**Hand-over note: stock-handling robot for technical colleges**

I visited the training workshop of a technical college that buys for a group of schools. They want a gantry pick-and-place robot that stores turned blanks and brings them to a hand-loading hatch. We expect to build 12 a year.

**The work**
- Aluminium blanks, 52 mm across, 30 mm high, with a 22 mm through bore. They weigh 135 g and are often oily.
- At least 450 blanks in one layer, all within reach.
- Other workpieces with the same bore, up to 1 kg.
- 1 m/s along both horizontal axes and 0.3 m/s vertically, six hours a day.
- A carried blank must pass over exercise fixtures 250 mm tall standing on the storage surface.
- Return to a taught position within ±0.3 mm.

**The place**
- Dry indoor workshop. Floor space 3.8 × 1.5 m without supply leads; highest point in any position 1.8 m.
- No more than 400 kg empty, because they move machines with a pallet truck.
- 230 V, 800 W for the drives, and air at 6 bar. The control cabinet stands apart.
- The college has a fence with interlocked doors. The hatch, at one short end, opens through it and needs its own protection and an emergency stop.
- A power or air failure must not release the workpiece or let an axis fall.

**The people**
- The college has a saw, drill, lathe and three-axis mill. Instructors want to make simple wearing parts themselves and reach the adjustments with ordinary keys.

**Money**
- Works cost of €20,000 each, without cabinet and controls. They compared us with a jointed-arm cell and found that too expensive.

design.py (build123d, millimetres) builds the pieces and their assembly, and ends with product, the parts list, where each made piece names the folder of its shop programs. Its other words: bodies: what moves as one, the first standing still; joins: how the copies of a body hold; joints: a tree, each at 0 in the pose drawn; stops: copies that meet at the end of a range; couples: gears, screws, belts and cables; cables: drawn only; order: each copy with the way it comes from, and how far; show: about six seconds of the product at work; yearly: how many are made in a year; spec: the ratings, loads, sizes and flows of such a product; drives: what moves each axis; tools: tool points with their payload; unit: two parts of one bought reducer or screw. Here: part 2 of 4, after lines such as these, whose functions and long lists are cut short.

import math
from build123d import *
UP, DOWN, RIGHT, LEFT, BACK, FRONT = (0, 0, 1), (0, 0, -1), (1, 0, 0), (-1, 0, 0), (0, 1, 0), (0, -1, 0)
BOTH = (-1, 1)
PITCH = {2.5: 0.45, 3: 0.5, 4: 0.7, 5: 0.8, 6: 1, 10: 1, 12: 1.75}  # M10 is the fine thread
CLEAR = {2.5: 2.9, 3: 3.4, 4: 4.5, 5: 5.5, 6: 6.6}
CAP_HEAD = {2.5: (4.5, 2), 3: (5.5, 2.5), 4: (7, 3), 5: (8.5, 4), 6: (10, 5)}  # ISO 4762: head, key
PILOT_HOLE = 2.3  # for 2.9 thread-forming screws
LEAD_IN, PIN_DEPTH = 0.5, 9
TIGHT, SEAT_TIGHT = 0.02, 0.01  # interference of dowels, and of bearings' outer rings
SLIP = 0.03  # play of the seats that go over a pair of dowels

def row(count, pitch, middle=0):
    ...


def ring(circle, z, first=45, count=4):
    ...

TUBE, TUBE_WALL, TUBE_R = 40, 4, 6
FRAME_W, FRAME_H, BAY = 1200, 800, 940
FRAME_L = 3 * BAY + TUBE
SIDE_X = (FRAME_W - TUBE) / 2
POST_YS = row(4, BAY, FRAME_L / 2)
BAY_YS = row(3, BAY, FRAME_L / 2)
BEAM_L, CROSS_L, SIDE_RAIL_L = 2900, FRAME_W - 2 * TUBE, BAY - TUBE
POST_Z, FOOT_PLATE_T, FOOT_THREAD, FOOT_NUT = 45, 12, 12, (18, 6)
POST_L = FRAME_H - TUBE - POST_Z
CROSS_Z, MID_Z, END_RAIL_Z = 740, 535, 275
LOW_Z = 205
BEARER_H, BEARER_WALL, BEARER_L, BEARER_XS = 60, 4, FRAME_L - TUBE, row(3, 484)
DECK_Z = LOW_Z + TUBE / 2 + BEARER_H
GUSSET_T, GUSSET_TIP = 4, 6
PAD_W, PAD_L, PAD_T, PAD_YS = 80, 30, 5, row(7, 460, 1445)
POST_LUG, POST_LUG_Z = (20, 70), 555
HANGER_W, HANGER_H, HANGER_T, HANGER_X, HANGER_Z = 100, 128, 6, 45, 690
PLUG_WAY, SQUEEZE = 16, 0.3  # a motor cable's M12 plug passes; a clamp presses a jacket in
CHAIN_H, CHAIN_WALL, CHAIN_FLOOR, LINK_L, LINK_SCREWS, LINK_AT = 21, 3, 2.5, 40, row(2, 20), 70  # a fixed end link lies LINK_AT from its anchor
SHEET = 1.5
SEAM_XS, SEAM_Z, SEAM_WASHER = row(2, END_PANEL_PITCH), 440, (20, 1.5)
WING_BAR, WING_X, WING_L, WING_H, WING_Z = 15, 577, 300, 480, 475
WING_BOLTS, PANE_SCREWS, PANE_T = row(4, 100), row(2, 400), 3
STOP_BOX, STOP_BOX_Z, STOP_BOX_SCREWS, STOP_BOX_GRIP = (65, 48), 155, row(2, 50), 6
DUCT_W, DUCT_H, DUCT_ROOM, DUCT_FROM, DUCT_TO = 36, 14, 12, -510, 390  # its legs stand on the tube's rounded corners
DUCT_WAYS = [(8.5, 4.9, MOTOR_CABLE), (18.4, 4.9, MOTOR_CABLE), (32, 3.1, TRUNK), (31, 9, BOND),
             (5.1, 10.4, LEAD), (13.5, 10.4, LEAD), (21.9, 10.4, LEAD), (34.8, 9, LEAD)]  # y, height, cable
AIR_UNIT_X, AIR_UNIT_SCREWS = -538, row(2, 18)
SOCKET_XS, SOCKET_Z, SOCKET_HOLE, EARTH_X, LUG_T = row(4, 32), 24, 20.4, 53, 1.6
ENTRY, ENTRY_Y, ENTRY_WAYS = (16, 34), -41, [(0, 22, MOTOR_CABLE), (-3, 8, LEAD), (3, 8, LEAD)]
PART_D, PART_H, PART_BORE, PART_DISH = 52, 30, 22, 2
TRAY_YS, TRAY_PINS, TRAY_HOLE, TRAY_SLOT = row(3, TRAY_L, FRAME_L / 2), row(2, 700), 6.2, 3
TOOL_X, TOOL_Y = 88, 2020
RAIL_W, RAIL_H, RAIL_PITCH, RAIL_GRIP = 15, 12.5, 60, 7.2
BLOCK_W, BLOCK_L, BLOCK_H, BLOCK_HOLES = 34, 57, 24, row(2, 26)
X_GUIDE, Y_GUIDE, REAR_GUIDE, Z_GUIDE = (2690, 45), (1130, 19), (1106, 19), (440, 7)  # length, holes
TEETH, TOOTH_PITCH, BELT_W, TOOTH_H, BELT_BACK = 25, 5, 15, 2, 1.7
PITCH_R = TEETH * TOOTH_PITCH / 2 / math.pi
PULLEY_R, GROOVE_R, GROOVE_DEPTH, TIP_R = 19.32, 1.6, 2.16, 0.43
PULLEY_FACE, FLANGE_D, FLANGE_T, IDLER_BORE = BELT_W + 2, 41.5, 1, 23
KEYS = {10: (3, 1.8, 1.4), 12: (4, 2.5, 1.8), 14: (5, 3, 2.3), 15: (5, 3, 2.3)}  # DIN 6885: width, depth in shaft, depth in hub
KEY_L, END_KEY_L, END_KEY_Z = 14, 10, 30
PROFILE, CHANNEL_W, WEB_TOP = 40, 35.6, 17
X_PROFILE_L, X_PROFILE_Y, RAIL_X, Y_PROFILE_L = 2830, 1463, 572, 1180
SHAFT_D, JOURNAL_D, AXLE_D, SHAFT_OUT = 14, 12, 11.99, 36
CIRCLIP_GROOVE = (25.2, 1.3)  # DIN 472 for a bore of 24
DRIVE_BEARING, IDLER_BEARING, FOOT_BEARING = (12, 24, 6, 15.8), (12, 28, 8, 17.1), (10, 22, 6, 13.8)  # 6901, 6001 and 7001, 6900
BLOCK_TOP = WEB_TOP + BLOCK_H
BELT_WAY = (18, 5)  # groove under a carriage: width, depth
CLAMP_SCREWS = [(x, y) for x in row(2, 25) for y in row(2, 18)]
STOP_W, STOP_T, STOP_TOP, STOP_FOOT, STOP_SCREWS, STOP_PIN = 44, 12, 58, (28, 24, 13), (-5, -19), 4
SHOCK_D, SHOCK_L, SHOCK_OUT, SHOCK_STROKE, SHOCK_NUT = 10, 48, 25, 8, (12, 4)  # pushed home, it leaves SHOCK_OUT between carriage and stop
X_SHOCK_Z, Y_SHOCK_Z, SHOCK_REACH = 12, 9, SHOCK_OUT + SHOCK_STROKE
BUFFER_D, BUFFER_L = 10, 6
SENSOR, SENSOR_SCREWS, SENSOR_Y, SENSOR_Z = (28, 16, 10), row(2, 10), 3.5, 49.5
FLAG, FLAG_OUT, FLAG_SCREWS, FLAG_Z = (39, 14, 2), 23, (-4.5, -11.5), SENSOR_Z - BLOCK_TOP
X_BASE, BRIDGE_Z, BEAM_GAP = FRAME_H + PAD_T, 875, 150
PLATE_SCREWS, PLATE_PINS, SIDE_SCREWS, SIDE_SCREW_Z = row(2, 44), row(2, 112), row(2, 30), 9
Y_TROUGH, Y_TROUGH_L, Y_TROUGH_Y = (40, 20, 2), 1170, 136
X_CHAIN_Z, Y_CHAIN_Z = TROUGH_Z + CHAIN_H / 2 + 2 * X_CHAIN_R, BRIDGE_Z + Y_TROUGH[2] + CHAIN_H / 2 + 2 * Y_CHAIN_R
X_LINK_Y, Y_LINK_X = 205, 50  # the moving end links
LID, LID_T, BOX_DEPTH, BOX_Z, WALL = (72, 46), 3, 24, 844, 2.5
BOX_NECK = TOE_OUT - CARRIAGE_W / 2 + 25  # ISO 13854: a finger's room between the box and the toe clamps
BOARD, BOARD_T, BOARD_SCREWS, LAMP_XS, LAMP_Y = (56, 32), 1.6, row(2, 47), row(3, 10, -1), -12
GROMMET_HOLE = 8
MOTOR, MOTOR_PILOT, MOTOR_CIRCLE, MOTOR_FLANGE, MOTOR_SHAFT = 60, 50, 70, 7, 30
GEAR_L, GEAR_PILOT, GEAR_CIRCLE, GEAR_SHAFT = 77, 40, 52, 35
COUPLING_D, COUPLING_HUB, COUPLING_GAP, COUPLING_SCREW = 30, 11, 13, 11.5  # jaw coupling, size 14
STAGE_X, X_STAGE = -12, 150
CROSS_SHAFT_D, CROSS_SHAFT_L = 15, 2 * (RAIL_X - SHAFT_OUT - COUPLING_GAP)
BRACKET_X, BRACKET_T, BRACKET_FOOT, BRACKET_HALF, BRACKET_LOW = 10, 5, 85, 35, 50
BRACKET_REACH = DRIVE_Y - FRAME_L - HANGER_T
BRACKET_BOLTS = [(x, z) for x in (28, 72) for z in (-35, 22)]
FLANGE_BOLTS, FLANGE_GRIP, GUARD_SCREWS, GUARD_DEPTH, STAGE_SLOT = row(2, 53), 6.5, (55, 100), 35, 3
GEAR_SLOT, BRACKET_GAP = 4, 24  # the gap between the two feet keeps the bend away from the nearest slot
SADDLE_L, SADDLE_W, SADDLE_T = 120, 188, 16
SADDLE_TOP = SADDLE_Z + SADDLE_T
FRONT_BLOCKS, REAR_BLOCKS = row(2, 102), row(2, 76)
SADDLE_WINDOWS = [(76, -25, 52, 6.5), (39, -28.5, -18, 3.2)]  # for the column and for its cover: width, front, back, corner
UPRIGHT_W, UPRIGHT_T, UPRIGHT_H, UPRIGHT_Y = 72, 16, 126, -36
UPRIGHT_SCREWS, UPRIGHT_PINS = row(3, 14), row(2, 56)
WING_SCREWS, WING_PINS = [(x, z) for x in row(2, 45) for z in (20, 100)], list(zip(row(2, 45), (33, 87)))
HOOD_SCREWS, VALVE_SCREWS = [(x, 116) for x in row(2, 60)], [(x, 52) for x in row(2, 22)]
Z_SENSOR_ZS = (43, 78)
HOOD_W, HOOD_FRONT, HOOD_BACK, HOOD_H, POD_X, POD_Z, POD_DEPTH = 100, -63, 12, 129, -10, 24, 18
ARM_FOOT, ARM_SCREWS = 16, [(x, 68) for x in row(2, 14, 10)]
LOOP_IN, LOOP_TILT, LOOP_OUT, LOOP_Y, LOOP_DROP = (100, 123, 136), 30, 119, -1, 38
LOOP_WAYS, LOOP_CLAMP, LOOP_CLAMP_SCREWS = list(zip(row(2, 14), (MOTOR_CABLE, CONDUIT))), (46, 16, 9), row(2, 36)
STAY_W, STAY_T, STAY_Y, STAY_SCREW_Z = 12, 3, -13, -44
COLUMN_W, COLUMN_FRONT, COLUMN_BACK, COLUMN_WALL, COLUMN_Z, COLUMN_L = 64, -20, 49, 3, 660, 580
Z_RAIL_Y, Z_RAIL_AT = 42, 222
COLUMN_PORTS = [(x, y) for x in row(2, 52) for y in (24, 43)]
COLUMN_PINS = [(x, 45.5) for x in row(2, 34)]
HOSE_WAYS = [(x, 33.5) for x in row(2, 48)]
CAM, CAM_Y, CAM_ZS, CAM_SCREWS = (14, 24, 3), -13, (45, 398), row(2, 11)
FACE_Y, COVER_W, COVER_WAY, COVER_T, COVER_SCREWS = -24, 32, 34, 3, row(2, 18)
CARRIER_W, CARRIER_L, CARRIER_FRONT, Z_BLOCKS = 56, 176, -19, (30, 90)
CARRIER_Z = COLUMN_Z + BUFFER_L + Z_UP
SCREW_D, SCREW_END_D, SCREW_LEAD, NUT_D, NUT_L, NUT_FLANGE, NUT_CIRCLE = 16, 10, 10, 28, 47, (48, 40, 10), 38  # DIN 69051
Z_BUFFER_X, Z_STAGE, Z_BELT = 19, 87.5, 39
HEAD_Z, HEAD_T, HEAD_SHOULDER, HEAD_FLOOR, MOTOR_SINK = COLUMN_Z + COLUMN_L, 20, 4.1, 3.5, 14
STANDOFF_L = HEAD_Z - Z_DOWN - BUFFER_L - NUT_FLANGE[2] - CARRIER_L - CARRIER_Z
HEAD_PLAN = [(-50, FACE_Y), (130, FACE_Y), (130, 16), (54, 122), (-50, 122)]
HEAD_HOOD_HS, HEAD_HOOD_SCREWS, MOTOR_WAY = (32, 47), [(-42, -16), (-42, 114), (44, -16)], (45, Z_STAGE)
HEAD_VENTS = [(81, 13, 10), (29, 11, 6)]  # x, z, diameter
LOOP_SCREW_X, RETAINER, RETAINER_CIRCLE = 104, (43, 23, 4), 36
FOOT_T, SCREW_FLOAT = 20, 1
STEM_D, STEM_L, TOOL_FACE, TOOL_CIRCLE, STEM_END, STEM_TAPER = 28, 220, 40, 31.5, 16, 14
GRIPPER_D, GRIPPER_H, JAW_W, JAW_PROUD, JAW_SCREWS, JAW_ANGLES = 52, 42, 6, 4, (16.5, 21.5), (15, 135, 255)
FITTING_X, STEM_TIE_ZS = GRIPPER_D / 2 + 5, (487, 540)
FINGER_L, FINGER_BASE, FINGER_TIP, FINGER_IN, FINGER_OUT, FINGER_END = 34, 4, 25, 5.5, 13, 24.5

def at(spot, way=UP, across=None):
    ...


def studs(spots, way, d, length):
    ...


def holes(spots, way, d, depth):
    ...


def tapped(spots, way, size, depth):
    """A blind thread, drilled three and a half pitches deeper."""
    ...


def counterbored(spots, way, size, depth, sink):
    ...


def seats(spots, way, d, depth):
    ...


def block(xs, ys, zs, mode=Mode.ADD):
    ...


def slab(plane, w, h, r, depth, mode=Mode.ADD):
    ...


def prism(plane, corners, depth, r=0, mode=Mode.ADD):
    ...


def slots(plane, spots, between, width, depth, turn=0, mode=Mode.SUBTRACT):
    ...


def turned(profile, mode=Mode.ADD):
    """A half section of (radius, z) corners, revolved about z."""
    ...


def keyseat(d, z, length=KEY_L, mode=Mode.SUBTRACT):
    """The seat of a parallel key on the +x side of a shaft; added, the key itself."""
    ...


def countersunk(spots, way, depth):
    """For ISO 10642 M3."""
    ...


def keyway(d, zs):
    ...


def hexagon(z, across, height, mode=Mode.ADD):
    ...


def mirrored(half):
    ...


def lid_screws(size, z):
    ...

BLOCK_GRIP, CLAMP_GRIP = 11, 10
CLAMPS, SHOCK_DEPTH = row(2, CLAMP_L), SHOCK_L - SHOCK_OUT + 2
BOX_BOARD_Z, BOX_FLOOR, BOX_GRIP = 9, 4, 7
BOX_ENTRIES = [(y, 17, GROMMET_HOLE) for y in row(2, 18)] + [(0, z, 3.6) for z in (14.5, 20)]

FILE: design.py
def make_bridge_box():
    w, h = LID
    with BuildPart() as box:
        slab(Plane.XY, w, h, 4, BOX_DEPTH)
        slab(Plane.XY.offset(BOX_FLOOR), w - 2 * WALL, h - 2 * WALL, 1.5, BOX_DEPTH, Mode.SUBTRACT)
        studs(lid_screws(LID, 0), UP, 8, BOX_DEPTH)
        studs([(x, 0, 0) for x in BOARD_SCREWS], UP, 7, BOX_BOARD_Z)
        holes(lid_screws(LID, BOX_DEPTH) + [(x, 0, BOX_BOARD_Z) for x in BOARD_SCREWS], UP, PILOT_HOLE, 9)
        level = X_BASE + BLOCK_TOP + SIDE_SCREW_Z - BOX_Z
        block((-23, 23), row(2, 2 * SIDE_SCREW_Z, level), (-BOX_NECK, 0))
        counterbored([(x, level, BOX_FLOOR) for x in SIDE_SCREWS], UP, 4, BOX_FLOOR + BOX_NECK, BOX_FLOOR + BOX_NECK - BOX_GRIP)
        for y, z, d in BOX_ENTRIES:
            holes([(-w / 2, y, z)], LEFT, d, WALL)
    return box.part


def make_lid():
    with BuildPart() as lid:
        slab(Plane.XY, *LID, 4, LID_T)
        chamfer(lid.edges().group_by(Axis.Z)[-1], 0.8)
        holes(lid_screws(LID, LID_T), UP, CLEAR[3], LID_T)
        holes([(x, LAMP_Y, LID_T) for x in LAMP_XS], UP, 2.5, LID_T)  # over the sensors' lamps
    return lid.part


def make_distributor_board():
    with BuildPart() as board:
        block(row(2, BOARD[0]), row(2, BOARD[1]), (0, BOARD_T))
        holes([(x, 0, BOARD_T) for x in BOARD_SCREWS], UP, 3.2, BOARD_T)
    return board.part


# Central X drive

def make_cross_shaft():
    with BuildPart() as shaft:
        Cylinder(CROSS_SHAFT_D / 2, CROSS_SHAFT_L)
        keyseat(CROSS_SHAFT_D, STAGE_X)
    return shaft.part


def bracket_leg():
    """The upright leg in (y, z), from the gearbox's axis, without the bend."""
    root = 2 * BRACKET_T - BRACKET_REACH
    return [(root, -BRACKET_LOW), (BRACKET_HALF, -BRACKET_LOW), (BRACKET_HALF, X_STAGE + 25), (-BRACKET_HALF, X_STAGE + 25),
            (-BRACKET_HALF, X_STAGE - 20), (root + 4, 60), (root + 4, BRACKET_HALF), (root, BRACKET_HALF)]


def make_drive_bracket():
    t, back = BRACKET_T, -BRACKET_REACH
    with BuildPart() as bracket:
        prism(Plane.YZ, bracket_leg(), t)
        with BuildSketch(Plane.XY.offset(-BRACKET_LOW)):
            with BuildLine():
                Polyline((2 * t, back), (BRACKET_FOOT, back), (BRACKET_FOOT, back + t), (2 * t, back + t))
                RadiusArc((2 * t, back + t), (t, back + 2 * t), t)
                Line((t, back + 2 * t), (0, back + 2 * t))
                RadiusArc((2 * t, back), (0, back + 2 * t), 2 * t)
            make_face()
        extrude(amount=BRACKET_LOW + BRACKET_HALF, dir=UP)
        block((0, BRACKET_FOOT), (back, back + 2 * t), row(2, BRACKET_GAP), Mode.SUBTRACT)
        slots(Plane.YZ, [(0, 0)], GEAR_SLOT, GEAR_PILOT + 0.3, t, 90)
        slots(Plane.YZ, [(0, 0)], GEAR_CIRCLE + GEAR_SLOT, CLEAR[5], t, 90)
        slots(Plane.YZ, [(y, 0) for y in row(2, GEAR_CIRCLE)], GEAR_SLOT, CLEAR[5], t, 90)
        holes([(t, 0, X_STAGE)], RIGHT, 20, t)
        holes([(t, y, X_STAGE) for y in FLANGE_BOLTS], RIGHT, 5, t)
        holes([(t, 0, z) for z in GUARD_SCREWS], RIGHT, 4, t)
        holes([(x, back, z) for x, z in BRACKET_BOLTS], FRONT, 5, t)
    return bracket.part


def make_belt_guard():
    with BuildPart() as guard:
        for wall, mode in ((0, Mode.ADD), (2, Mode.SUBTRACT)):
            low, high = 35 - wall, 25 - wall
            with BuildSketch():
                Circle(low)
                with Locations((0, X_STAGE)):
                    Circle(high)
                Polygon((low, 0), (high, X_STAGE), (-high, X_STAGE), (-low, 0), align=None)
            extrude(amount=GUARD_DEPTH - wall, mode=mode)
        studs([(0, y, 0) for y in GUARD_SCREWS], UP, 12, GUARD_DEPTH)
        counterbored([(0, y, GUARD_DEPTH) for y in GUARD_SCREWS], UP, 4, GUARD_DEPTH, GUARD_DEPTH - 7)
        holes([(0, X_STAGE, GUARD_DEPTH)], UP, CROSS_SHAFT_D + 3, 2)
        holes([(x, X_STAGE, 0) for x in FLANGE_BOLTS], DOWN, 8, 1.5)  # room for the bearing's screws
    return guard.part


# Y carriage

SADDLE_SPOTS = [(x, middle + y) for middle, xs in zip(row(2, BEAM_GAP), (FRONT_BLOCKS, REAR_BLOCKS)) for x in xs for y in BLOCK_HOLES]


def saddle_window(width, front, back, r):
    with BuildSketch() as window:
        with Locations((0, (front + back) / 2)):
            RectangleRounded(width, back - front, r)
    return window.sketch


def make_saddle():
    """The nut carrier's wings stand on the ledges beside the cover's window."""
    top, front, windows = SADDLE_T, -BEAM_GAP / 2, [saddle_window(*sizes) for sizes in SADDLE_WINDOWS]
    with BuildPart() as saddle:
        slab(Plane.XY, SADDLE_L, SADDLE_W, 2, top)
        for window in windows:
            extrude(window, top, mode=Mode.SUBTRACT)
        block(row(2, SADDLE_L), row(2, BELT_WAY[0], front), (0, BELT_WAY[1]), Mode.SUBTRACT)
        counterbored([(x, y, top) for x, y in SADDLE_SPOTS], UP, 4, top, top - BLOCK_GRIP)
        counterbored([(middle + x, front + y, top) for middle in CLAMPS for y, x in CLAMP_SCREWS], UP, 4, top, top - CLAMP_GRIP)
        counterbored([(x, UPRIGHT_Y, 0) for x in UPRIGHT_SCREWS], DOWN, 6, top, 7)
        seats([(x, UPRIGHT_Y, top) for x in UPRIGHT_PINS], UP, 5 - TIGHT, top)
        holes([(x, y, top) for x, y in ARM_SCREWS], UP, 4, top)
        for s in BOTH:
            tapped([(s * SADDLE_L / 2, -front, Y_SHOCK_Z)], (s, 0, 0), SHOCK_D, SHOCK_DEPTH)
            tapped([(s * (SADDLE_L / 2 + x), SADDLE_W / 2, FLAG_Z) for x in FLAG_SCREWS], BACK, 3, 7)
    return saddle.part


def make_upright():
    front = -UPRIGHT_T / 2
    with BuildPart() as upright:
        block(row(2, UPRIGHT_W), row(2, UPRIGHT_T), (0, UPRIGHT_H))
        counterbored([(x, front, z) for x, z in WING_SCREWS], FRONT, 5, UPRIGHT_T, 5.5)
        seats([(x, front, z) for x, z in WING_PINS], FRONT, 5 + SLIP, UPRIGHT_T)
        holes([(x, front, z) for x, z in HOOD_SCREWS], FRONT, 4, UPRIGHT_T)
        tapped([(x, front, z) for x, z in VALVE_SCREWS], FRONT, 3, 8)
        tapped([(x, 0, 0) for x in UPRIGHT_SCREWS], DOWN, 6, 13)
        seats([(x, 0, 0) for x in UPRIGHT_PINS], DOWN, 5 + SLIP, PIN_DEPTH)
        tapped([(-UPRIGHT_W / 2, 0, z + s) for z in Z_SENSOR_ZS for s in SENSOR_SCREWS], LEFT, 3, 6)
    return upright.part


POD = at((POD_X, HOOD_FRONT, POD_Z), FRONT)
VALVE_PORTS, VALVE_Y = (-8, 8, 16), UPRIGHT_Y - UPRIGHT_T / 2 - 6
POD_ENTRY = (POD_X - LID[0] / 2, HOOD_FRONT - 11, POD_Z + 9)


def make_carriage_hood():
    w, h = LID
    on_pod = lambda spots: [tuple((POD * Pos(p)).position) for p in spots]
    with BuildPart() as hood:
        block(row(2, HOOD_W), (HOOD_FRONT, HOOD_BACK), (0, HOOD_H))
        fillet(hood.edges().filter_by(Axis.Z).group_by(Axis.Y)[0], 3)
        block(row(2, HOOD_W - 2 * WALL), (HOOD_FRONT + WALL, HOOD_BACK), (0, HOOD_H - WALL), Mode.SUBTRACT)
        block(row(2, 76), (UPRIGHT_Y + UPRIGHT_T / 2 - 0.5, HOOD_BACK), (0, HOOD_H), Mode.SUBTRACT)
        reach = UPRIGHT_Y - UPRIGHT_T / 2 - HOOD_FRONT
        studs([(x, HOOD_FRONT, z) for x, z in HOOD_SCREWS], BACK, 12, reach)
        counterbored([(x, HOOD_FRONT, z) for x, z in HOOD_SCREWS], FRONT, 4, reach, reach - 8)
        slab(Plane(POD), w, h, 4, POD_DEPTH)
        slab(Plane(POD), w - 2 * WALL, h - 2 * WALL, 1.5, POD_DEPTH, Mode.SUBTRACT)
        studs(on_pod(lid_screws(LID, 0)), FRONT, 7, POD_DEPTH)
        studs(on_pod([(x, 0, -7) for x in BOARD_SCREWS]), FRONT, 7, 10)
        holes(on_pod(lid_screws(LID, POD_DEPTH) + [(x, 0, 3) for x in BOARD_SCREWS]), FRONT, PILOT_HOLE, 9)
        block(row(2, 54, POD_X), (HOOD_FRONT, HOOD_FRONT + WALL), (POD_Z + WALL - h / 2, POD_Z - 10), Mode.SUBTRACT)  # the leads' way to the board
        holes([POD_ENTRY], LEFT, GROMMET_HOLE, WALL)
    return hood.part


# The loop's two clamps: z points from the seat to the cap, and the cables run along y
LOW_CLAMP = Pos(LOOP_IN) * Rot(LOOP_TILT, 0, 0) * at((0, 0, 0), RIGHT, UP)
HIGH_CLAMP = at((LOOP_OUT, LOOP_Y, LOOP_CLAMP[1] / 2 - LOOP_DROP), RIGHT)
LOOP_CLAMP_SPOTS = [(x, 0, 3) for x in LOOP_CLAMP_SCREWS]


def loop_grooves(place):
    for x, d in LOOP_WAYS:
        with Locations(place * at((x, 0, 0), BACK)):
            Cylinder((d - SQUEEZE) / 2, LOOP_CLAMP[1], mode=Mode.SUBTRACT)


def loop_seat(place):
    loop_grooves(place)
    holes([(place * Pos(x, 0, 0)).position for x in LOOP_CLAMP_SCREWS], RIGHT, PILOT_HOLE, 9)


def make_loop_clamp():
    width, length, thick = LOOP_CLAMP
    with BuildPart() as cap:
        block(row(2, width), row(2, length), (0, thick))
        loop_grooves(Location())
        counterbored([(x, 0, thick) for x in LOOP_CLAMP_SCREWS], UP, 3, thick, thick - LOOP_CLAMP_SPOTS[0][2])
    return cap.part


def make_chain_arm():
    """Its shelf carries the Y chain's moving end, and its cheek the loop's lower clamp. The origin is on the saddle, on the ball screw's axis."""
    shelf = Y_CHAIN_Z - CHAIN_H / 2 - SADDLE_TOP
    with BuildPart() as arm:
        block((-4, 58), (58, SADDLE_W / 2), (0, ARM_FOOT))
        prism(Plane.YZ.offset(26), [(76, 0), (SADDLE_W / 2, 0), (SADDLE_W / 2, shelf - 45), (130, shelf - 9), (130, shelf), (76, shelf)], 32)
        block((26, 92), (104, 153), (shelf - 9, shelf))
        prism(Plane.YZ.offset(82), [(104, shelf), (119, shelf), (119, 110), (130, 116), (112, 150), (104, 148)], 10)
        slab(Plane(LOW_CLAMP), *LOOP_CLAMP[:2], 1, 82 - LOOP_IN[0])
        loop_seat(LOW_CLAMP)
        holes([(Y_LINK_X + x, Y_TROUGH_Y, shelf) for x in LINK_SCREWS], UP, PILOT_HOLE, 9)
        holes([(x, y, ARM_FOOT) for x, y in ARM_SCREWS], UP, CLEAR[4], ARM_FOOT)
    return arm.part


CARRIER_GRIP = 30


def make_nut_carrier():
    back, wing = Z_RAIL_Y - BLOCK_H, UPRIGHT_Y + UPRIGHT_T / 2
    lift = SADDLE_TOP - CARRIER_Z
    with BuildPart() as carrier:
        block(row(2, CARRIER_W), (CARRIER_FRONT, back), (0, CARRIER_L))
        for s in BOTH:
            block((s * COVER_WAY / 2, s * CARRIER_W / 2), (wing, CARRIER_FRONT), (0, lift + UPRIGHT_H))
        holes([(0, 0, CARRIER_L)], UP, SCREW_D + 1, CARRIER_L)
        seats([(0, 0, CARRIER_L)], UP, NUT_D, NUT_L + 1)
        tapped(ring(NUT_CIRCLE, CARRIER_L), UP, 5, 12)
        spots = [(x, CARRIER_FRONT, middle + z) for middle in Z_BLOCKS for x in BLOCK_HOLES for z in BLOCK_HOLES]
        holes(spots, FRONT, CLEAR[4], back - CARRIER_FRONT)
        holes(spots, FRONT, 7.5, back - CARRIER_FRONT - CARRIER_GRIP)
        tapped([(x, wing, lift + z) for x, z in WING_SCREWS], FRONT, 5, 12)
        seats([(x, wing, lift + z) for x, z in WING_PINS], FRONT, 5 - TIGHT, PIN_DEPTH)
        tapped([(Z_BUFFER_X, 0, CARRIER_L)], UP, 4, 9.5)
    return carrier.part


# Z column

def column_outline():
    side, inner, boss = COLUMN_W / 2, COLUMN_W / 2 - COLUMN_WALL, 21.5
    return mirrored([(side, COLUMN_BACK), (side, COLUMN_FRONT), (inner, COLUMN_FRONT), (inner, 19.5), (boss, 19.5), (boss, 28.5), (inner, 28.5), (inner, 38.5),
                     (boss, 38.5), (boss, Z_RAIL_Y)])


def make_column():
    with BuildPart() as column:
        prism(Plane.XY, column_outline(), COLUMN_L)
        holes([(x, y, 0) for x, y in COLUMN_PORTS], DOWN, 4 - PITCH[4], COLUMN_L)
        holes([(x, y, 0) for x, y in COLUMN_PORTS], DOWN, 4, 13)
        holes([(x, y, COLUMN_L) for x, y in COLUMN_PORTS], UP, 4, 13)
        for z, way in ((0, DOWN), (COLUMN_L, UP)):
            seats([(x, y, z) for x, y in COLUMN_PINS], way, 3 - TIGHT, 7)
        holes([(COLUMN_W / 2, STAY_Y, COLUMN_L + STAY_SCREW_Z)], RIGHT, 3, COLUMN_WALL)
        holes([(0, COLUMN_BACK, z) for z in row(Z_GUIDE[1], RAIL_PITCH, Z_RAIL_AT)], BACK, 4, COLUMN_BACK - Z_RAIL_Y)
        holes([(-COLUMN_W / 2, CAM_Y, z + s) for z in CAM_ZS for s in CAM_SCREWS], LEFT, 3, COLUMN_WALL)
    return column.part


COVER_ZS = (-FOOT_T / 2, COLUMN_L + 6)
COVER_SPOTS = [(x, z, COVER_T) for x in COVER_SCREWS for z in COVER_ZS]
CAM_SPOTS = [(0, y, CAM[2]) for y in CAM_SCREWS]


def make_column_cover():
    low, high = -FOOT_T, COLUMN_L + 12
    with BuildPart() as cover:
        slab(Plane((0, (low + high) / 2, 0)), COVER_W, high - low, 1, COVER_T)
        countersunk(COVER_SPOTS, UP, COVER_T)
    return cover.part


def make_switch_cam():
    with BuildPart() as cam:
        slab(Plane.XY, CAM[0], CAM[1], 1, CAM[2])
        countersunk(CAM_SPOTS, UP, CAM[2])
    return cam.part


def motor_recess():
    with BuildSketch() as recess:
        with Locations((0, Z_STAGE + 8)):
            RectangleRounded(MOTOR + 4, MOTOR + 22, 6.5)
    return recess.sketch


def make_head_plate():
    top, recess = HEAD_T, motor_recess()
    with BuildPart() as plate:
        prism(Plane.XY, HEAD_PLAN, top, 4)
        prism(Plane.XY.offset(HEAD_FLOOR), [(54, -19), (126, -19), (126, 14), (52, 114), (36, 114), (36, -4), (54, -4)], top, 6.5, Mode.SUBTRACT)  # cable room
        extrude(recess, MOTOR_SINK, mode=Mode.SUBTRACT)
        slots(Plane.XY, [(0, Z_STAGE)], STAGE_SLOT, MOTOR_PILOT + 0.2, top, 90)
        slots(Plane.XY, [(x, Z_STAGE + y) for x, y, _ in ring(MOTOR_CIRCLE, 0)], STAGE_SLOT, CLEAR[5], top, 90)
        holes([(0, 0, top)], UP, RETAINER[1], top)
        seats([(0, 0, top)], UP, IDLER_BEARING[1], top - HEAD_SHOULDER)
        tapped(ring(RETAINER_CIRCLE, top), UP, 3, 7.5)
        holes([(x, y, top) for x, y in COLUMN_PORTS], UP, CLEAR[4], top)
        holes([(x, y, top) for x, y in HOSE_WAYS], UP, 9, top)
        holes([(*MOTOR_WAY, top)], UP, PLUG_WAY, top)
        slots(Plane.XY, [(LOOP_OUT - 1.5, LOOP_Y)], 14, PLUG_WAY, top, 90)
        holes([(LOOP_SCREW_X, LOOP_Y + y, top) for y, _ in LOOP_WAYS], UP, CLEAR[3], top)
        tapped([(x, y, top) for x, y in HEAD_HOOD_SCREWS], UP, 4, 10)
        seats([(x, y, 0) for x, y in COLUMN_PINS], DOWN, 3 + SLIP, 7)
        tapped([(x, FACE_Y, COVER_ZS[1] - COLUMN_L) for x in COVER_SCREWS], FRONT, 3, 6.5)
    return plate.part


def make_retainer():
    outside, inside, thick = RETAINER
    with BuildPart() as retainer:
        studs([(0, 0, 0)], UP, outside, thick)
        Hole(inside / 2)
        holes(ring(RETAINER_CIRCLE, thick), UP, CLEAR[3], thick)
    return retainer.part


def make_head_hood():
    (low, high), left, right = HEAD_HOOD_HS, HEAD_PLAN[0][0], HEAD_PLAN[1][0]
    with BuildPart() as hood:
        prism(Plane.XY, HEAD_PLAN, high + 1, 4)
        split(bisect_by=Plane((left, 0, low), z_dir=(low - high, 0, right - left)), keep=Keep.BOTTOM)
        offset(amount=-2, openings=hood.faces().sort_by(Axis.Z)[0])
        chamfer(hood.faces().sort_by(Axis.Z)[-1].edges(), 1)
        for x, y in HEAD_HOOD_SCREWS:
            studs([(x, y, 0)], UP, 13, low - 1 + (high - low) * (x - left) / (right - left))
        counterbored([(x, y, high) for x, y in HEAD_HOOD_SCREWS], UP, 4, high, high - 8)
        for x, z, d in HEAD_VENTS:
            holes([(x, FACE_Y, z)], FRONT, d, 2)
    return hood.part


def make_loop_anchor():
    """The cables are laid in from the right. A stay reaches across to the column."""
    width, length, thick = LOOP_CLAMP
    out, seat, side = LOOP_OUT + thick, length - LOOP_DROP, COLUMN_W / 2
    with BuildPart() as anchor:
        prism(Plane.XZ.offset(-LOOP_Y - width / 2), [(99, 0), (99, -12), (108, seat), (108, -LOOP_DROP), (LOOP_OUT, -LOOP_DROP), (LOOP_OUT, seat + 0.3), (out, seat + 0.3), (out, 0)], width)
        block((side, 108), row(2, STAY_W, STAY_Y), (-LOOP_DROP, STAY_T - LOOP_DROP))
        block((side, side + STAY_T), row(2, STAY_W, STAY_Y), (STAY_SCREW_Z - 5, -LOOP_DROP))
        loop_seat(HIGH_CLAMP)
        slab(Plane((out, LOOP_Y, 0)), 32, 29, 5, seat, Mode.SUBTRACT)
        holes([(side + STAY_T, STAY_Y, STAY_SCREW_Z)], RIGHT, CLEAR[3], STAY_T)
        holes([(LOOP_SCREW_X, LOOP_Y + y, 0) for y, _ in LOOP_WAYS], UP, PILOT_HOLE, 8)
    return anchor.part


def make_column_foot():
    with BuildPart() as foot:
        slab(Plane((0, (FACE_Y + COLUMN_BACK) / 2, 0)), COLUMN_W, COLUMN_BACK - FACE_Y, 1, FOOT_T)
        seats([(0, 0, FOOT_T)], UP, FOOT_BEARING[1] - SEAT_TIGHT, FOOT_BEARING[2])
        holes([(0, 0, FOOT_T)], UP, 19, FOOT_BEARING[2] + 0.5)  # clears the inner ring
        holes([(0, 0, FOOT_T)], UP, SCREW_END_D + 1, 8)
        seats([(0, 0, 0)], DOWN, 6, FOOT_T)
        holes(ring(TOOL_CIRCLE, FOOT_T), UP, CLEAR[4], FOOT_T)
        counterbored([(x, y, 0) for x, y in COLUMN_PORTS], DOWN, 4, FOOT_T, 5)
        holes([(x, y, FOOT_T) for x, y in HOSE_WAYS], UP, 9, FOOT_T)
        tapped([(Z_BUFFER_X, 0, FOOT_T)], UP, 4, 10)
        seats([(x, y, FOOT_T) for x, y in COLUMN_PINS], UP, 3 + SLIP, 7)
        tapped([(x, FACE_Y, FOOT_T + COVER_ZS[0]) for x in COVER_SCREWS], FRONT, 3, 6.5)
    return foot.part


def stem_waist():
    return [(TOOL_FACE / 2, STEM_L - STEM_END), (STEM_D / 2, STEM_L - STEM_END - STEM_TAPER), (STEM_D / 2, STEM_END + STEM_TAPER), (TOOL_FACE / 2, STEM_END)]


def make_stem():
    with BuildPart() as stem:
        turned([(0, STEM_L), (TOOL_FACE / 2, STEM_L), *stem_waist(), (TOOL_FACE / 2, 0), (0, 0)])
        for z, way in ((0, DOWN), (STEM_L, UP)):
            seats([(0, 0, z)], way, 6 - TIGHT, PIN_DEPTH)
            tapped(ring(TOOL_CIRCLE, z), way, 4, 11.5)
    return stem.part


def make_finger():
    """The origin is on the gripper's axis; the tip's two outer edges bear in the part's bore."""
    face = math.sqrt((PART_BORE / 2) ** 2 - (JAW_W / 2) ** 2)
    step = FINGER_TIP - FINGER_L
    with BuildPart() as finger:
        prism(Plane.XZ.offset(-JAW_W / 2), [(FINGER_IN, 0), (FINGER_IN, -FINGER_L), (face - 1, -FINGER_L), (face, 1.5 - FINGER_L), (face, step), (FINGER_OUT, step),
                                            (FINGER_OUT, -FINGER_BASE), (FINGER_END, -FINGER_BASE), (FINGER_END, 0)], JAW_W)
        for corner in ((face, 0, step), (FINGER_OUT, 0, -FINGER_BASE)):
            fillet(finger.edges().filter_by(Axis.Y).sort_by_distance(corner)[0], 1.1)
        holes([(x, 0, 0) for x in JAW_SCREWS], UP, CLEAR[2.5], FINGER_BASE)
    return finger.part


# Bought parts

def shank(d, length):
    return [(d / 2, 0.12 * d - length), (0.38 * d, -length), (0, -length)]


def make_cap_screw(d, length):
    head, key = CAP_HEAD[d]
    with BuildPart() as screw:
        turned([(0, d), (0.45 * head, d), (head / 2, 0.9 * d), (head / 2, 0), (d / 2, 0), *shank(d, length)])
        hexagon(0.45 * d, key, d, Mode.SUBTRACT)
    return screw.part


def make_button_screw(d, length):
    with BuildPart() as screw:
        turned([(0, 0.55 * d), (0.42 * d, 0.55 * d), (0.8 * d, 0.3 * d), (0.95 * d, 0.08 * d), (0.95 * d, 0), (d / 2, 0), *shank(d, length)])
        hexagon(0.2 * d, 0.625 * d, d, Mode.SUBTRACT)
    return screw.part


def make_sunk_screw(d, length):
    with BuildPart() as screw:
        turned([(0, 0), (1.12 * d, 0), (d / 2, -0.62 * d), *shank(d, length)])
        hexagon(-0.44 * d, 2 * d / 3, d, Mode.SUBTRACT)
    return screw.part


def make_tapping_screw():
    with BuildPart() as screw:
        turned([(0, 2.4), (1.8, 2.4), (2.75, 1.4), (2.75, 0), (1.45, 0), (1.45, -7.2), (0.3, -9.5), (0, -9.5)])
        for w, h in ((3, 0.7), (0.7, 3)):
            block(row(2, w), row(2, h), (1.1, 2.4), Mode.SUBTRACT)
    return screw.part


def make_set_screw():
    with BuildPart() as screw:
        turned([(0, 0), (2, 0), *shank(4, 6)])
        hexagon(-2.3, 2, 3, Mode.SUBTRACT)
    return screw.part


def make_nut(d, across, height):
    with BuildPart() as nut:
        hexagon(0, across, height)
        Hole(d / 2)
    return nut.part


def make_stop_nut():
    """ISO 7040 M5."""
    with BuildPart() as nut:
        hexagon(0, 8, 4.7)
        studs([(0, 0, 4.7)], UP, 7.5, 1.5)
        chamfer(nut.edges().sort_by(Axis.Z)[-1], 0.55)
        Hole(5 / 2)
    return nut.part


def make_duct_spacer():
    with BuildPart() as sleeve:
        studs([(0, 0, 0)], UP, 5, DUCT_ROOM)
        Hole(3.2 / 2)
    return sleeve.part


def make_grommet():
    neck, lip = GROMMET_HOLE / 2, GROMMET_HOLE / 2 + 0.8
    with BuildPart() as grommet:
        turned([(3, 1.5), (lip, 1.5), (lip, 0), (neck, 0), (neck, -WALL), (lip, -WALL), (neck, -WALL - 1.5), (3, -WALL - 1.5)])
    return grommet.part


def make_duct_grommet():
    """A strip of foam in the duct's mouth, as the cables squeeze it."""
    with BuildPart() as strip:
        block((0, 15), row(2, DUCT_W - 2 * SHEET, POST_YS[0]), (5.5, DUCT_ROOM))
        for y, z, d in DUCT_WAYS:
            holes([(0, y, z)], LEFT, d, 15)
    return strip.part


def make_entry_grommet():  # slit to each hole
    width, height = ENTRY
    with BuildPart() as grommet:
        block((-SHEET, 0), row(2, width), (0, height))
        for xs in ((0, 3), (-SHEET - 3, -SHEET)):
            block(xs, row(2, width + 6), (0, height + 3))
        for y, z, d in ENTRY_WAYS:
            holes([(3, y, z)], RIGHT, d, SHEET + 6)
    return grommet.part


def make_earth_lug(size, barrel):
    with BuildPart() as lug:
        studs([(0, 0, 0)], UP, size + 6, LUG_T)
        block((-2, 2), (-size - 4, 0), (0, LUG_T))
        studs([(0, -size - 2.5, barrel / 2 + 0.35)], FRONT, barrel, 7)
        Hole(size / 2 + 0.15)
    return lug.part


LINK_SPOTS = [(0, y, CHAIN_FLOOR) for y in LINK_SCREWS]


def make_end_link(width):
    with BuildPart() as link:
        slab(Plane.YZ.offset(-width / 2).shift_origin((-width / 2, 0, CHAIN_H / 2)), LINK_L, CHAIN_H, 2, width)
        block(row(2, width - 2 * CHAIN_WALL), row(2, LINK_L), (CHAIN_FLOOR, CHAIN_H), Mode.SUBTRACT)
        holes(LINK_SPOTS, UP, 3.2, CHAIN_FLOOR)
    return link.part


def make_tie(d, span=0):
    """Round one cable, or a flat row of them."""
    with BuildPart() as tie:
        with BuildSketch():
            for across, mode in ((d + 1.8, Mode.ADD), (d, Mode.SUBTRACT)):
                if span:
                    SlotCenterToCenter(span, across, mode=mode)
                else:
                    Circle(across / 2, mode=mode)
        extrude(amount=3.6)
    return tie.part


def make_dowel(d, length=16):
    with BuildPart() as pin:
        studs([(0, 0, 0)], UP, d, length)
        chamfer(pin.edges().filter_by(GeomType.CIRCLE), d / 10)
    return pin.part


def make_pull_dowel():
    with BuildPart() as pin:
        add(make_dowel(5, 24))
        holes([(0, 0, 24)], UP, 3 - PITCH[3], 6)
    return pin.part


def make_stud():
    with BuildPart() as stud:
        turned([(0, 0), (2, 0), *shank(4, 25)])
    return stud.part


def make_seam_washer():
    with BuildPart() as washer:
        studs([(0, 0, 0)], UP, *SEAM_WASHER)
        Hole(4.3 / 2)
    return washer.part


def make_key(d, length=KEY_L):
    with BuildPart() as key:
        keyseat(d, 0, length, Mode.ADD)
    return key.part


def make_bearing(size):
    """Inner and outer ring."""
    bore, outside, width, shoulder = size
    with BuildPart() as inner:
        studs([(0, 0, 0)], UP, shoulder, width)
        Hole(bore / 2)
    with BuildPart() as outer:
        studs([(0, 0, 0)], UP, outside, width)
        Hole(shoulder / 2 + 0.03)
        for z, way in ((0, DOWN), (width, UP)):
            holes([(0, 0, z)], way, outside + bore - shoulder, 0.3)
    return inner.part, outer.part


def make_circlip():
    with BuildPart() as clip:
        studs([(0, 0, 0)], UP, CIRCLIP_GROOVE[0], 1.2)
        holes([(0.6, 0, 1.2)], UP, 20.6, 1.2)
        block((0, 13), (-2.5, 2.5), (0, 1.2), Mode.SUBTRACT)
    return clip.part


def make_guide_rail(guide):
    length, count = guide
    with BuildPart() as rail:
        prism(Plane.XZ.offset(-length / 2), rail_outline(0), length)
        spots = [(0, y, RAIL_H) for y in row(count, RAIL_PITCH)]
        holes(spots, UP, CLEAR[4], RAIL_H)
        holes(spots, UP, 7.5, RAIL_H - RAIL_GRIP)
    return rail.part


def rail_outline(play):
    side = RAIL_W / 2 + play
    return mirrored([(side, 0), (side, 5.5), (side - 1.8, 7), (side - 1.8, 8), (side, 9.5), (side, RAIL_H + play)])


BLOCK_SPOTS = [(x, y, BLOCK_H) for x in BLOCK_HOLES for y in BLOCK_HOLES]
SHORT_BLOCK_SPOTS = [(x, 0, BLOCK_H) for x in BLOCK_HOLES]


def make_ball_block(length, spots):
    with BuildPart() as runner:
        block(row(2, BLOCK_W), row(2, length - 17), (4.5, BLOCK_H))
        block(row(2, BLOCK_W - 1), row(2, length), (4.5, BLOCK_H - 0.6))  # return caps and end seals
        prism(Plane.XZ.offset(-length), rail_outline(0.03), 2 * length, mode=Mode.SUBTRACT)
        holes(spots, UP, 4, 6.5)
    return runner.part


def toothed_wheel():
    """HTD 25-5M-15 with two flanges; a gap lies on the +x side."""
    half = PULLEY_FACE / 2
    with BuildSketch() as teeth:
        Circle(PULLEY_R)
        with PolarLocations(PULLEY_R - GROOVE_DEPTH + GROOVE_R + 1, TEETH):
            SlotCenterToCenter(2, 2 * GROOVE_R, mode=Mode.SUBTRACT)
        fillet(teeth.vertices().filter_by(lambda v: Vector(v).length > PULLEY_R - 0.01), TIP_R)
    extrude(teeth.sketch, half, both=True)
    for z, way in ((half, UP), (-half, DOWN)):
        studs([(0, 0, z)], way, FLANGE_D, FLANGE_T)


def make_pulley(bore):
    with BuildPart() as wheel:
        toothed_wheel()
        for s in BOTH:
            seats([(0, 0, s * (PULLEY_FACE / 2 + FLANGE_T))], (0, 0, s), bore, PULLEY_FACE)
        keyway(bore, (-PULLEY_FACE, PULLEY_FACE))
        holes([(PULLEY_R, 0, 0)], RIGHT, 4, PULLEY_R)
    return wheel.part


def make_idler():
    _, outside, width, _ = IDLER_BEARING
    side = PULLEY_FACE / 2 + FLANGE_T
    with BuildPart() as idler:
        toothed_wheel()
        holes([(0, 0, side)], UP, IDLER_BORE, 2 * side)
        seats([(0, 0, side)], UP, outside - SEAT_TIGHT, side + width)
    return idler.part


def make_belt(span):
    """A toothed belt in the xy plane round wheels at the origin and at x = -span, with a tooth at the top of the first."""
    half_turn = TEETH * TOOTH_PITCH / 2

    def point(run, radius):
        run %= 2 * (span + half_turn)
        far = run >= span + half_turn
        run -= far * (span + half_turn)
        angle = min(run, half_turn) / PITCH_R
        x, y = radius * math.sin(angle) - max(run - half_turn, 0), radius * math.cos(angle)
        return (-span - x, -y) if far else (x, y)

    root, tip = PULLEY_R + 0.02, PULLEY_R - TOOTH_H + 0.02
    teeth = [point(k * TOOTH_PITCH + run, radius) for k in range(round(2 * span / TOOTH_PITCH) + TEETH)
             for run, radius in ((-1.45, root), (-0.6, tip), (0.6, tip), (1.45, root))]
    with BuildSketch() as back:
        with Locations((-span / 2, 0)):
            SlotCenterToCenter(span, 2 * (PULLEY_R + BELT_BACK))
    with BuildPart() as belt:
        extrude(Pos(0, 0, -BELT_W / 2) * Face(back.wire(), [Wire.make_polygon(teeth)]), BELT_W, dir=UP, clean=False)
    return belt.part


def make_motor(length):
    """Servo with absolute encoder; one socket on its +x side carries power, brake and encoder."""
    with BuildPart() as motor:
        slab(Plane.XY, MOTOR, MOTOR, 5, -MOTOR_FLANGE)
        side, flat = MOTOR / 2, 11
        prism(Plane.XY, mirrored([(flat, -side), (side, -flat), (side, flat), (flat, side)]), 22 - length, 2)
        studs([(0, 0, -length)], UP, MOTOR - 4, 22)
        studs([(0, 0, 0)], UP, MOTOR_PILOT - 0.02, 3)
        block((side, side + 20), (-9, 9), (24 - length, 46 - length))
        holes([(0, 0, 3)], UP, SHAFT_D + 0.06, 43)
        holes(ring(MOTOR_CIRCLE, 0), UP, CLEAR[5], MOTOR_FLANGE)
    return motor.part


def make_motor_shaft():
    with BuildPart() as shaft:
        studs([(0, 0, -39.9)], UP, SHAFT_D - 0.01, 39.9 + MOTOR_SHAFT)
        chamfer(shaft.edges().sort_by(Axis.Z)[-1], LEAD_IN)
        keyseat(SHAFT_D, MOTOR_SHAFT - 9, mode=Mode.ADD)
    return shaft.part

def make_gearbox():
    with BuildPart() as case:
        studs([(0, 0, -GEAR_L)], UP, MOTOR - 0.5, GEAR_L)
        slab(Plane.XY.offset(-GEAR_L), MOTOR, MOTOR, 5, 28)
        studs([(0, 0, 0)], UP, GEAR_PILOT - 0.02, 3)
        Hole(SHAFT_D / 2 + 0.03)
        holes([(0, 0, -GEAR_L)], DOWN, 24.06, GEAR_L - 25)
        seats([(0, 0, -GEAR_L)], DOWN, MOTOR_PILOT, 4)
        holes(ring(GEAR_CIRCLE, 0, 0), UP, 5, 10)
        holes(ring(MOTOR_CIRCLE, -GEAR_L), DOWN, 5, 12)
    return case.part


def make_gearbox_output():
    with BuildPart() as shaft:
        studs([(0, 0, -26)], UP, SHAFT_D - 0.01, 26 + GEAR_SHAFT)
        studs([(0, 0, -25.1)], DOWN, 24, 14.9)  # planet carrier
        holes([(0, 0, -40)], DOWN, 10.06, 12)
        chamfer(shaft.edges().sort_by(Axis.Z)[-1], LEAD_IN)
        keyseat(SHAFT_D, GEAR_SHAFT - 9, mode=Mode.ADD)
    return shaft.part


def make_gearbox_input():
    with BuildPart() as hub:
        studs([(0, 0, 5 - GEAR_L)], UP, 24, GEAR_L - 45.1)
        studs([(0, 0, -41)], UP, 10, 12)  # sun
        holes([(0, 0, -GEAR_L)], DOWN, SHAFT_D, MOTOR_SHAFT + 1)
        keyway(SHAFT_D, (-GEAR_L, MOTOR_SHAFT - GEAR_L))
        block((-12, 0), (-0.5, 0.5), (-GEAR_L, MOTOR_SHAFT - GEAR_L), Mode.SUBTRACT)  # clamping slit
    return hub.part


def make_coupling(bore):
    """Two slit clamp hubs, the lower one keyed to a drive shaft."""
    r, gap, half = COUPLING_D / 2, COUPLING_GAP / 2, COUPLING_GAP / 2 + COUPLING_HUB
    with BuildPart() as coupling:
        turned([(JOURNAL_D / 2, -half), (r, -half), (r, -gap), (r - 0.5, -gap), (r - 0.5, gap), (r, gap), (r, half), (bore / 2, half),
                (bore / 2, gap - 1.5), (5.25, gap - 1.5), (5.25, 1.5 - gap), (JOURNAL_D / 2, 1.5 - gap)])
        for s in BOTH:
            block((-r, 0), (-0.5, 0.5), (s * gap, s * half), Mode.SUBTRACT)
            holes([(-COUPLING_SCREW, -r, s * (half + gap) / 2)], FRONT, 6, r - 5)
        keyway(JOURNAL_D, (-half, -gap))
        if bore == SHAFT_D:
            keyway(bore, (gap, half))
    return coupling.part


def make_flange_bearing():
    """UFL002: housing, and insert with its locking collar."""
    with BuildPart() as housing:
        prism(Plane.XY, mirrored([(8, -18), (34, -6), (34, 6), (8, 18)]), FLANGE_GRIP, 3)
        studs([(0, 0, 0)], UP, 35, 13)
        Hole(10.03)
        holes([(x, 0, FLANGE_GRIP) for x in FLANGE_BOLTS], UP, 7, FLANGE_GRIP)
    with BuildPart() as insert:
        turned([(7.5, 2), (10, 2), (10, 13.5), (12, 13.5), (12, 21), (7.5, 21)])
        block((-12, 0), (-0.4, 0.4), (14, 21), Mode.SUBTRACT)
    return housing.part, insert.part


SCREW_KEY_L = 12


def make_ball_screw():
    low = SCREW_FLOAT - COLUMN_L - HEAD_SHOULDER
    with BuildPart() as screw:
        turned([(0, 45), (4.5, 45), (4.995, 44.5), (4.995, 25), (6, 25), (6, 0), (SCREW_D / 2, 0), (SCREW_D / 2, low + 2), (6.5, low), (4.995, low), (4.995, low - 7.5), (4.5, low - 8), (0, low - 8)])
        keyseat(SCREW_END_D, Z_BELT - HEAD_SHOULDER, SCREW_KEY_L)
    return screw.part


def make_ball_nut():
    across, flats, thick = NUT_FLANGE
    with BuildPart() as nut:
        studs([(0, 0, 0)], UP, across, thick)
        block(row(2, across), row(2, flats), (0, thick), Mode.INTERSECT)
        studs([(0, 0, 0)], DOWN, NUT_D - 0.03, NUT_L)
        Hole(SCREW_D / 2 + 0.03)
        holes(ring(NUT_CIRCLE, thick) + ring(NUT_CIRCLE, thick, 0, 2), UP, CLEAR[5], thick)
    return nut.part


def make_locknut():
    with BuildPart() as nut:
        turned([(6, 0), (8.5, 0), (11, 1), (11, 8), (6, 8)])
        with PolarLocations(11, 4):
            Box(3, 3, 20, mode=Mode.SUBTRACT)
    return nut.part


def make_buffer():
    with BuildPart() as buffer:
        turned([(0, BUFFER_L), (BUFFER_D / 2 - 1, BUFFER_L), (BUFFER_D / 2, BUFFER_L - 1), (BUFFER_D / 2, 0), (2, 0), *shank(4, 8)])
    return buffer.part


def make_standoff():
    with BuildPart() as post:
        hexagon(0, 8, STANDOFF_L)
        for z, way in ((0, DOWN), (STANDOFF_L, UP)):
            holes([(0, 0, z)], way, 4, 10)
    return post.part


def make_shock_absorber():
    """The origin is on the carriage's end."""
    with BuildPart() as absorber:
        turned([(0, SHOCK_REACH), (2, SHOCK_REACH), (2, SHOCK_OUT), (SHOCK_D / 2, SHOCK_OUT), *shank(SHOCK_D, SHOCK_L - SHOCK_OUT)])
    return absorber.part


SENSOR_GRIP = 7.5
SENSOR_SPOTS = [(0, y, SENSOR_GRIP) for y in SENSOR_SCREWS]


def make_sensor():
    """Flat inductive switch; it senses through its underside at the +x end, and the lead leaves at the other."""
    length, width, height = SENSOR
    with BuildPart() as sensor:
        slab(Plane((length / 2 - 5, 0, 0)), length, width + 0.6, 1, height)
        holes([(0, y, height) for y in SENSOR_SCREWS], UP, 3.2, height)
        block((-5, 3.2), row(2, width + 1), (SENSOR_GRIP, height), Mode.SUBTRACT)
    return sensor.part


def make_valve():
    with BuildPart() as valve:
        block((-20, 20), (-12, 12), (0, 10))
        block((-38, 38), (-12, 6), (0.5, 9.5))  # the two solenoids
        studs([(x, 12, 6) for x in VALVE_PORTS], BACK, 7.5, 6)
        holes([(x, 0, 10) for x, _ in VALVE_SCREWS], UP, 3.2, 10)
    return valve.part


def jaw_outline(play):
    return mirrored([(JAW_W / 2 + play, -JAW_PROUD), (JAW_W / 2 + play, 3 - play), (4 + play, 3 - play), (4 + play, 7 + play)])


def make_gripper():
    """The origin is on the top face. Two elbow fittings stand on the +x side, the jaw switch on the other."""
    with BuildPart() as case:
        studs([(0, 0, 0)], DOWN, GRIPPER_D, GRIPPER_H)
        chamfer(case.edges().filter_by(GeomType.CIRCLE), 0.8)
        for angle in JAW_ANGLES:
            prism(Plane(Rot(0, 0, angle) * at((6, 0, -GRIPPER_H), RIGHT)), jaw_outline(0.03), GRIPPER_D, mode=Mode.SUBTRACT)
        holes(ring(TOOL_CIRCLE, -GRIPPER_H, count=2), DOWN, CLEAR[4], GRIPPER_H)
        holes(ring(TOOL_CIRCLE, -GRIPPER_H, count=2), DOWN, 7.3, 6)
        seats([(0, 0, 0)], UP, 6, PIN_DEPTH)
        studs([(FITTING_X, y, -14) for y in row(2, 10)], LEFT, 7, 9)
        studs([(FITTING_X, y, -19) for y in row(2, 10)], UP, 8, 17)
        block(row(2, 5, -GRIPPER_D / 2 - 1.5), (-2, 2), (-28, -4))
    return case.part


def make_jaw():
    with BuildPart() as jaw:
        prism(Plane.YZ.offset(9), jaw_outline(0), 15.5)
        holes([(x, 0, -JAW_PROUD) for x in JAW_SCREWS], DOWN, 2.5, 6)
    return jaw.part


def make_air_unit():
    """Miniature filter-regulator and lubricator; y points into the frame."""
    with BuildPart() as unit:
        block((-18, 18), (-18, 0), (-9, 4))
        studs([(-29, -11, -4)], RIGHT, 8, 58)
        studs([(23.5, -11, -4)], UP, 7, 14)  # pressure switch
        for x, knob in zip(AIR_UNIT_SCREWS, (11, 8)):
            studs([(x, -9, -9)], DOWN, 15, 36)
            studs([(x, -9, -45)], DOWN, 9, 9)
            studs([(x, -9, 4)], UP, knob, 8)
        holes([(x, -18, 0) for x in AIR_UNIT_SCREWS], FRONT, 3.2, 18)
        holes([(x, -18, 0) for x in AIR_UNIT_SCREWS], FRONT, 6, 2)
    return unit.part


def make_light_curtain():
    with BuildPart() as bar:
        slab(Plane.XY, WING_BAR, WING_H, 2, 14)
        holes([(0, z, 14) for z in PANE_SCREWS], UP, CLEAR[4], 14)
    return bar.part


def make_stop_button():
    with BuildPart() as button:
        turned([(0, 30), (12, 29), (20, 24), (20, 18), (10, 16), (10, 8), (15, 8), (15, 0), (11, 0), (11, -38), (0, -38)])
    return button.part


STOP_BOX_SPOTS = [(0, z, STOP_BOX_GRIP) for z in STOP_BOX_SCREWS]


def make_stop_housing():
    side, depth = STOP_BOX
    with BuildPart() as housing:
        slab(Plane.XY, side, side, 6, depth)
        holes([(0, 0, depth)], UP, 22, 38)
        counterbored([(0, z, depth) for z in STOP_BOX_SCREWS], UP, 4, depth, depth - STOP_BOX_GRIP)
    return housing.part


def make_socket():
    with BuildPart() as socket:
        turned([(0, 6), (8.5, 6), (8.5, 18), (10.5, 18), (10.5, 3), (13, 3), (13, 0), (10, 0), (10, -10), (0, -10)])
        block((7, 9), (-1, 1), (6, 16))  # key
        studs(ring(9, 6, count=6), UP, 1.2, 8)
    return socket.part


def make_levelling_foot():
    with BuildPart() as foot:
        turned([(0, 0), (30, 0), (30, 5), (12, 14), (FOOT_THREAD / 2, 14), (FOOT_THREAD / 2, 85), (0, 85)])
        hexagon(14, 14, 7)
    return foot.part


def make_tube_plug(h=TUBE, wall=TUBE_WALL, hole=0):
    with BuildPart() as plug:
        slab(Plane.XY, TUBE, h, TUBE_R, 3)
        slab(Plane.XY, TUBE - 2 * wall + 0.08, h - 2 * wall + 0.08, TUBE_R - wall + 0.1, -12)
        slab(Plane.XY, TUBE - 2 * wall - 4, h - 2 * wall - 4, 1, -12, Mode.SUBTRACT)
        if hole:
            Hole(hole / 2)
    return plug.part


def make_part():
    r, bore, land = PART_D / 2, PART_BORE / 2, PART_H - PART_DISH
    with BuildPart() as part:
        turned([(bore, 0), (r, 0), (r, PART_H - 3), (r - 4, PART_H), (bore + 3, land), (bore + 1.2, land), (bore, land - 1.2)])
    return part.part


# Copies, in the order in which they are fitted

PLACES, BODIES, JOINS = {}, {"frame": []}, []


def copies(piece, places, body="frame"):
    known = PLACES.setdefault(piece, [])
    names = [f"{piece}-{len(known) + k + 1}" for k in range(len(places))]
    known += places
    BODIES.setdefault(body, []).extend(names)
    return names


def heading(place, way=UP):
    return [round(v, 4) + 0.0 for v in (place * Pos(way)).position - place.position]


def spot(place):
    return [round(v, 3) for v in place.position]


def join(these, those, how):
    JOINS.extend([a, b, how] for a in these for b in those)


class Bench:
    """Steps of assembly for one group."""

    def __init__(self, name, body="frame"):
        self.name, self.body, self.steps = name, body, []

    def step(self, names, way, travel):
        self.steps.append({"put": names, "from": list(way), "travel": travel})
        return names

    def put(self, piece, places, way=None, travel=60, body=None):
        """Without a way, all copies come along the z axis of the first."""
        places = places if isinstance(places, list) else [places]
        return self.step(copies(piece, places, body or self.body), way or heading(places[0]), travel)

    def screws(self, piece, place, spots, way=UP, body=None):
        return self.put(piece, [place * at(p, way) for p in spots], travel=float(piece.rpartition("x")[2]) + 4, body=body)

    def unit(self, parts, way, travel=60):
        """The parts (piece, place, body) of one bought unit."""
        return self.step([copies(piece, [place], body)[0] for piece, place, body in parts], way, travel)

    def thread(self, piece, place, body=None):
        self.steps.append({"put": copies(piece, [place], body or self.body), "in_place": "threaded"})

    def tie(self, piece, places):
        self.steps.append({"put": copies(piece, places, self.body), "in_place": "tied"})
        return self.steps[-1]["put"]

    def mount(self, group, way=UP, travel=100, path=None):
        move = {"path": path} if path else {"from": list(way), "travel": travel}
        self.steps += [{"group": group.name, "steps": group.steps}, {"put": ["@" + group.name], **move}]

    def bearing(self, kind, place, inner, outer, way=None):
        return self.unit([(f"Bearing {kind} inner", place, inner), (f"Bearing {kind} outer", place, outer)], way or heading(place))

    def set_screw(self, wheel, bore, body):
        """It bears on the key."""
        width, depth, _ = KEYS[bore]
        self.put("Set screw", wheel * at((bore / 2 - depth + width + 6, 0, 0), RIGHT), travel=20, body=body)


WORLD = Location()
TOOL = Pos(TOOL_X, TOOL_Y, 0)
HALF_TURN = Rot(0, 0, 180)
FACING = {-1: HALF_TURN, 1: WORLD}


def welded_frame():
    weld = Bench("weldment")
    posts = {}
    for s, name in zip(BOTH, ("Left beam", "Right beam")):
        x = s * SIDE_X
        side = Bench(name.replace("beam", "side").lower())
        beam = side.put(name, Pos(x, BEAM_L / 2, FRAME_H - TUBE / 2))
        stands = [Pos(x, y, POST_Z + POST_L / 2) * FACING[s] for y in POST_YS]
        posts[s] = side.put("Front post", stands[0], DOWN) + side.put("Post", stands[1:], DOWN)
        join(posts[s], beam, "weld")
        for z in (MID_Z, LOW_Z):
            for k, rail in enumerate(side.put("Side rail", [Pos(x, y, z) for y in BAY_YS], RIGHT)):
                join([rail], posts[s][k:k + 2], "weld")
        corners = [(k + (way < 0), way) for k in range(3) for way in BOTH]
        gussets = [at((x - way * GUSSET_T / 2, POST_YS[k] + way * TUBE / 2, FRAME_H - TUBE), (way, 0, 0), (0, way, 0)) for k, way in corners]
        for (k, _), gusset in zip(corners, side.put("Side gusset", gussets, RIGHT)):
            join([gusset], beam + [posts[s][k]], "weld")
        for post, plate in zip(posts[s], side.put("Foot plate", [Pos(x, y, POST_Z - FOOT_PLATE_T) for y in POST_YS], DOWN)):
            join([plate], [post], "weld")
        join(side.put("Rail pad", [Pos(s * RAIL_X, y, FRAME_H) * FACING[s] for y in PAD_YS]), beam, "weld")
        weld.mount(side, (s, 0, 0))
    pair = lambda k: [posts[s][k] for s in BOTH]
    low = weld.put("Low cross member", [Pos(0, y, LOW_Z) for y in POST_YS[:3]], DOWN, 250)
    for k, member in enumerate(low):
        join([member], pair(k), "weld")
    near = weld.put("Near cross member", Pos(0, POST_YS[0], CROSS_Z), FRONT)
    far = weld.put("Far cross member", [Pos(0, POST_YS[3], z) for z in (CROSS_Z, END_RAIL_Z)], BACK, 100)
    join(near, pair(0), "weld")
    join(far, pair(3), "weld")
    for piece, y, member, k, way in (("Near gusset", TUBE_R + GUSSET_T / 2, near[0], 0, FRONT), ("Far gusset", POST_YS[3], far[0], 3, BACK)):
        places = [at((s * CROSS_L / 2, y - s * GUSSET_T / 2, CROSS_Z - TUBE / 2), (0, s, 0), (-s, 0, 0)) for s in BOTH]
        for gusset, post in zip(weld.put(piece, places, way, 100), pair(k)):
            join([gusset], [member, post], "weld")
    bearers = weld.put("Tray bearer", [Pos(x, BEARER_L / 2, DECK_Z - BEARER_H / 2) for x in BEARER_XS], FRONT, FRAME_L)
    join(bearers, low + far[1:], "weld")
    join(weld.put("Hanger", at((HANGER_X, FRAME_L + HANGER_T, HANGER_Z), FRONT), BACK), far[:1], "weld")
    join(weld.put("Post lug", at((CROSS_L / 2, POST_YS[3] - 12, POST_LUG_Z), BACK, LEFT), LEFT), posts[1][3:], "weld")

    frame = Bench("painted frame")
    frame.mount(weld)
    for x, y in [(s * SIDE_X, y) for s in BOTH for y in POST_YS]:
        foot = Bench(f"foot {len(PLACES.get('Levelling foot', [])) + 1}")
        foot.put("Levelling foot", Pos(x, y, 0))
        foot.put("Foot nut", Pos(x, y, POST_Z - FOOT_PLATE_T - FOOT_NUT[1]), travel=70)
        frame.mount(foot, DOWN, 60)
    for piece, x, beam in (("Tube plug", -SIDE_X, "Left beam-1"), ("Cable plug", SIDE_X, "Right beam-1")):
        for y, way in ((0, FRONT), (BEAM_L, BACK)):
            join(frame.put(piece, at((x, y, FRAME_H - TUBE / 2), way)), [beam], "press")
    for x, bearer in zip(BEARER_XS, bearers):
        join(frame.put("Bearer plug", at((x, 0, DECK_Z - BEARER_H / 2), FRONT)), [bearer], "press")
        if x:
            join(frame.put("Tray pin", [Pos(x, y + s, DECK_Z) for y in TRAY_YS for s in TRAY_PINS]), [bearer], "press")
    return frame


def guided_profile(bench, pieces, axis, guide, stops, blocks, moving, with_stops=True):
    """Profile, rail, ball blocks and stops. Gives the places of the stops."""
    profile, guide_rail, runner = pieces
    bench.put(profile, axis)
    rail = axis * Pos(0, sum(stops) / 2, WEB_TOP)
    bench.put(guide_rail, rail)
    bench.screws("Screw M4x14", rail, [(0, y, RAIL_GRIP) for y in row(guide[1], RAIL_PITCH)])
    for y in blocks:
        bench.put(runner, axis * Pos(0, y, WEB_TOP), heading(axis, BACK), guide[0] / 2 + 200 - y, moving)
    faces = [axis * Pos(0, y, 0) * FACING[s] for s, y in zip(BOTH, stops)]
    for k, face in enumerate(faces * with_stops):
        pinned = Bench(f"{bench.name} stop {k + 1}", bench.body)
        stop = pinned.put("Stop", face)
        join(pinned.put("Dowel 5", face * at((0, STOP_PIN, WEB_TOP + 10), DOWN)), stop, "press")
        bench.mount(pinned)
        bench.screws("Screw M5x20", face, [(0, y, WEB_TOP + STOP_FOOT[2]) for y in STOP_SCREWS])
    return faces
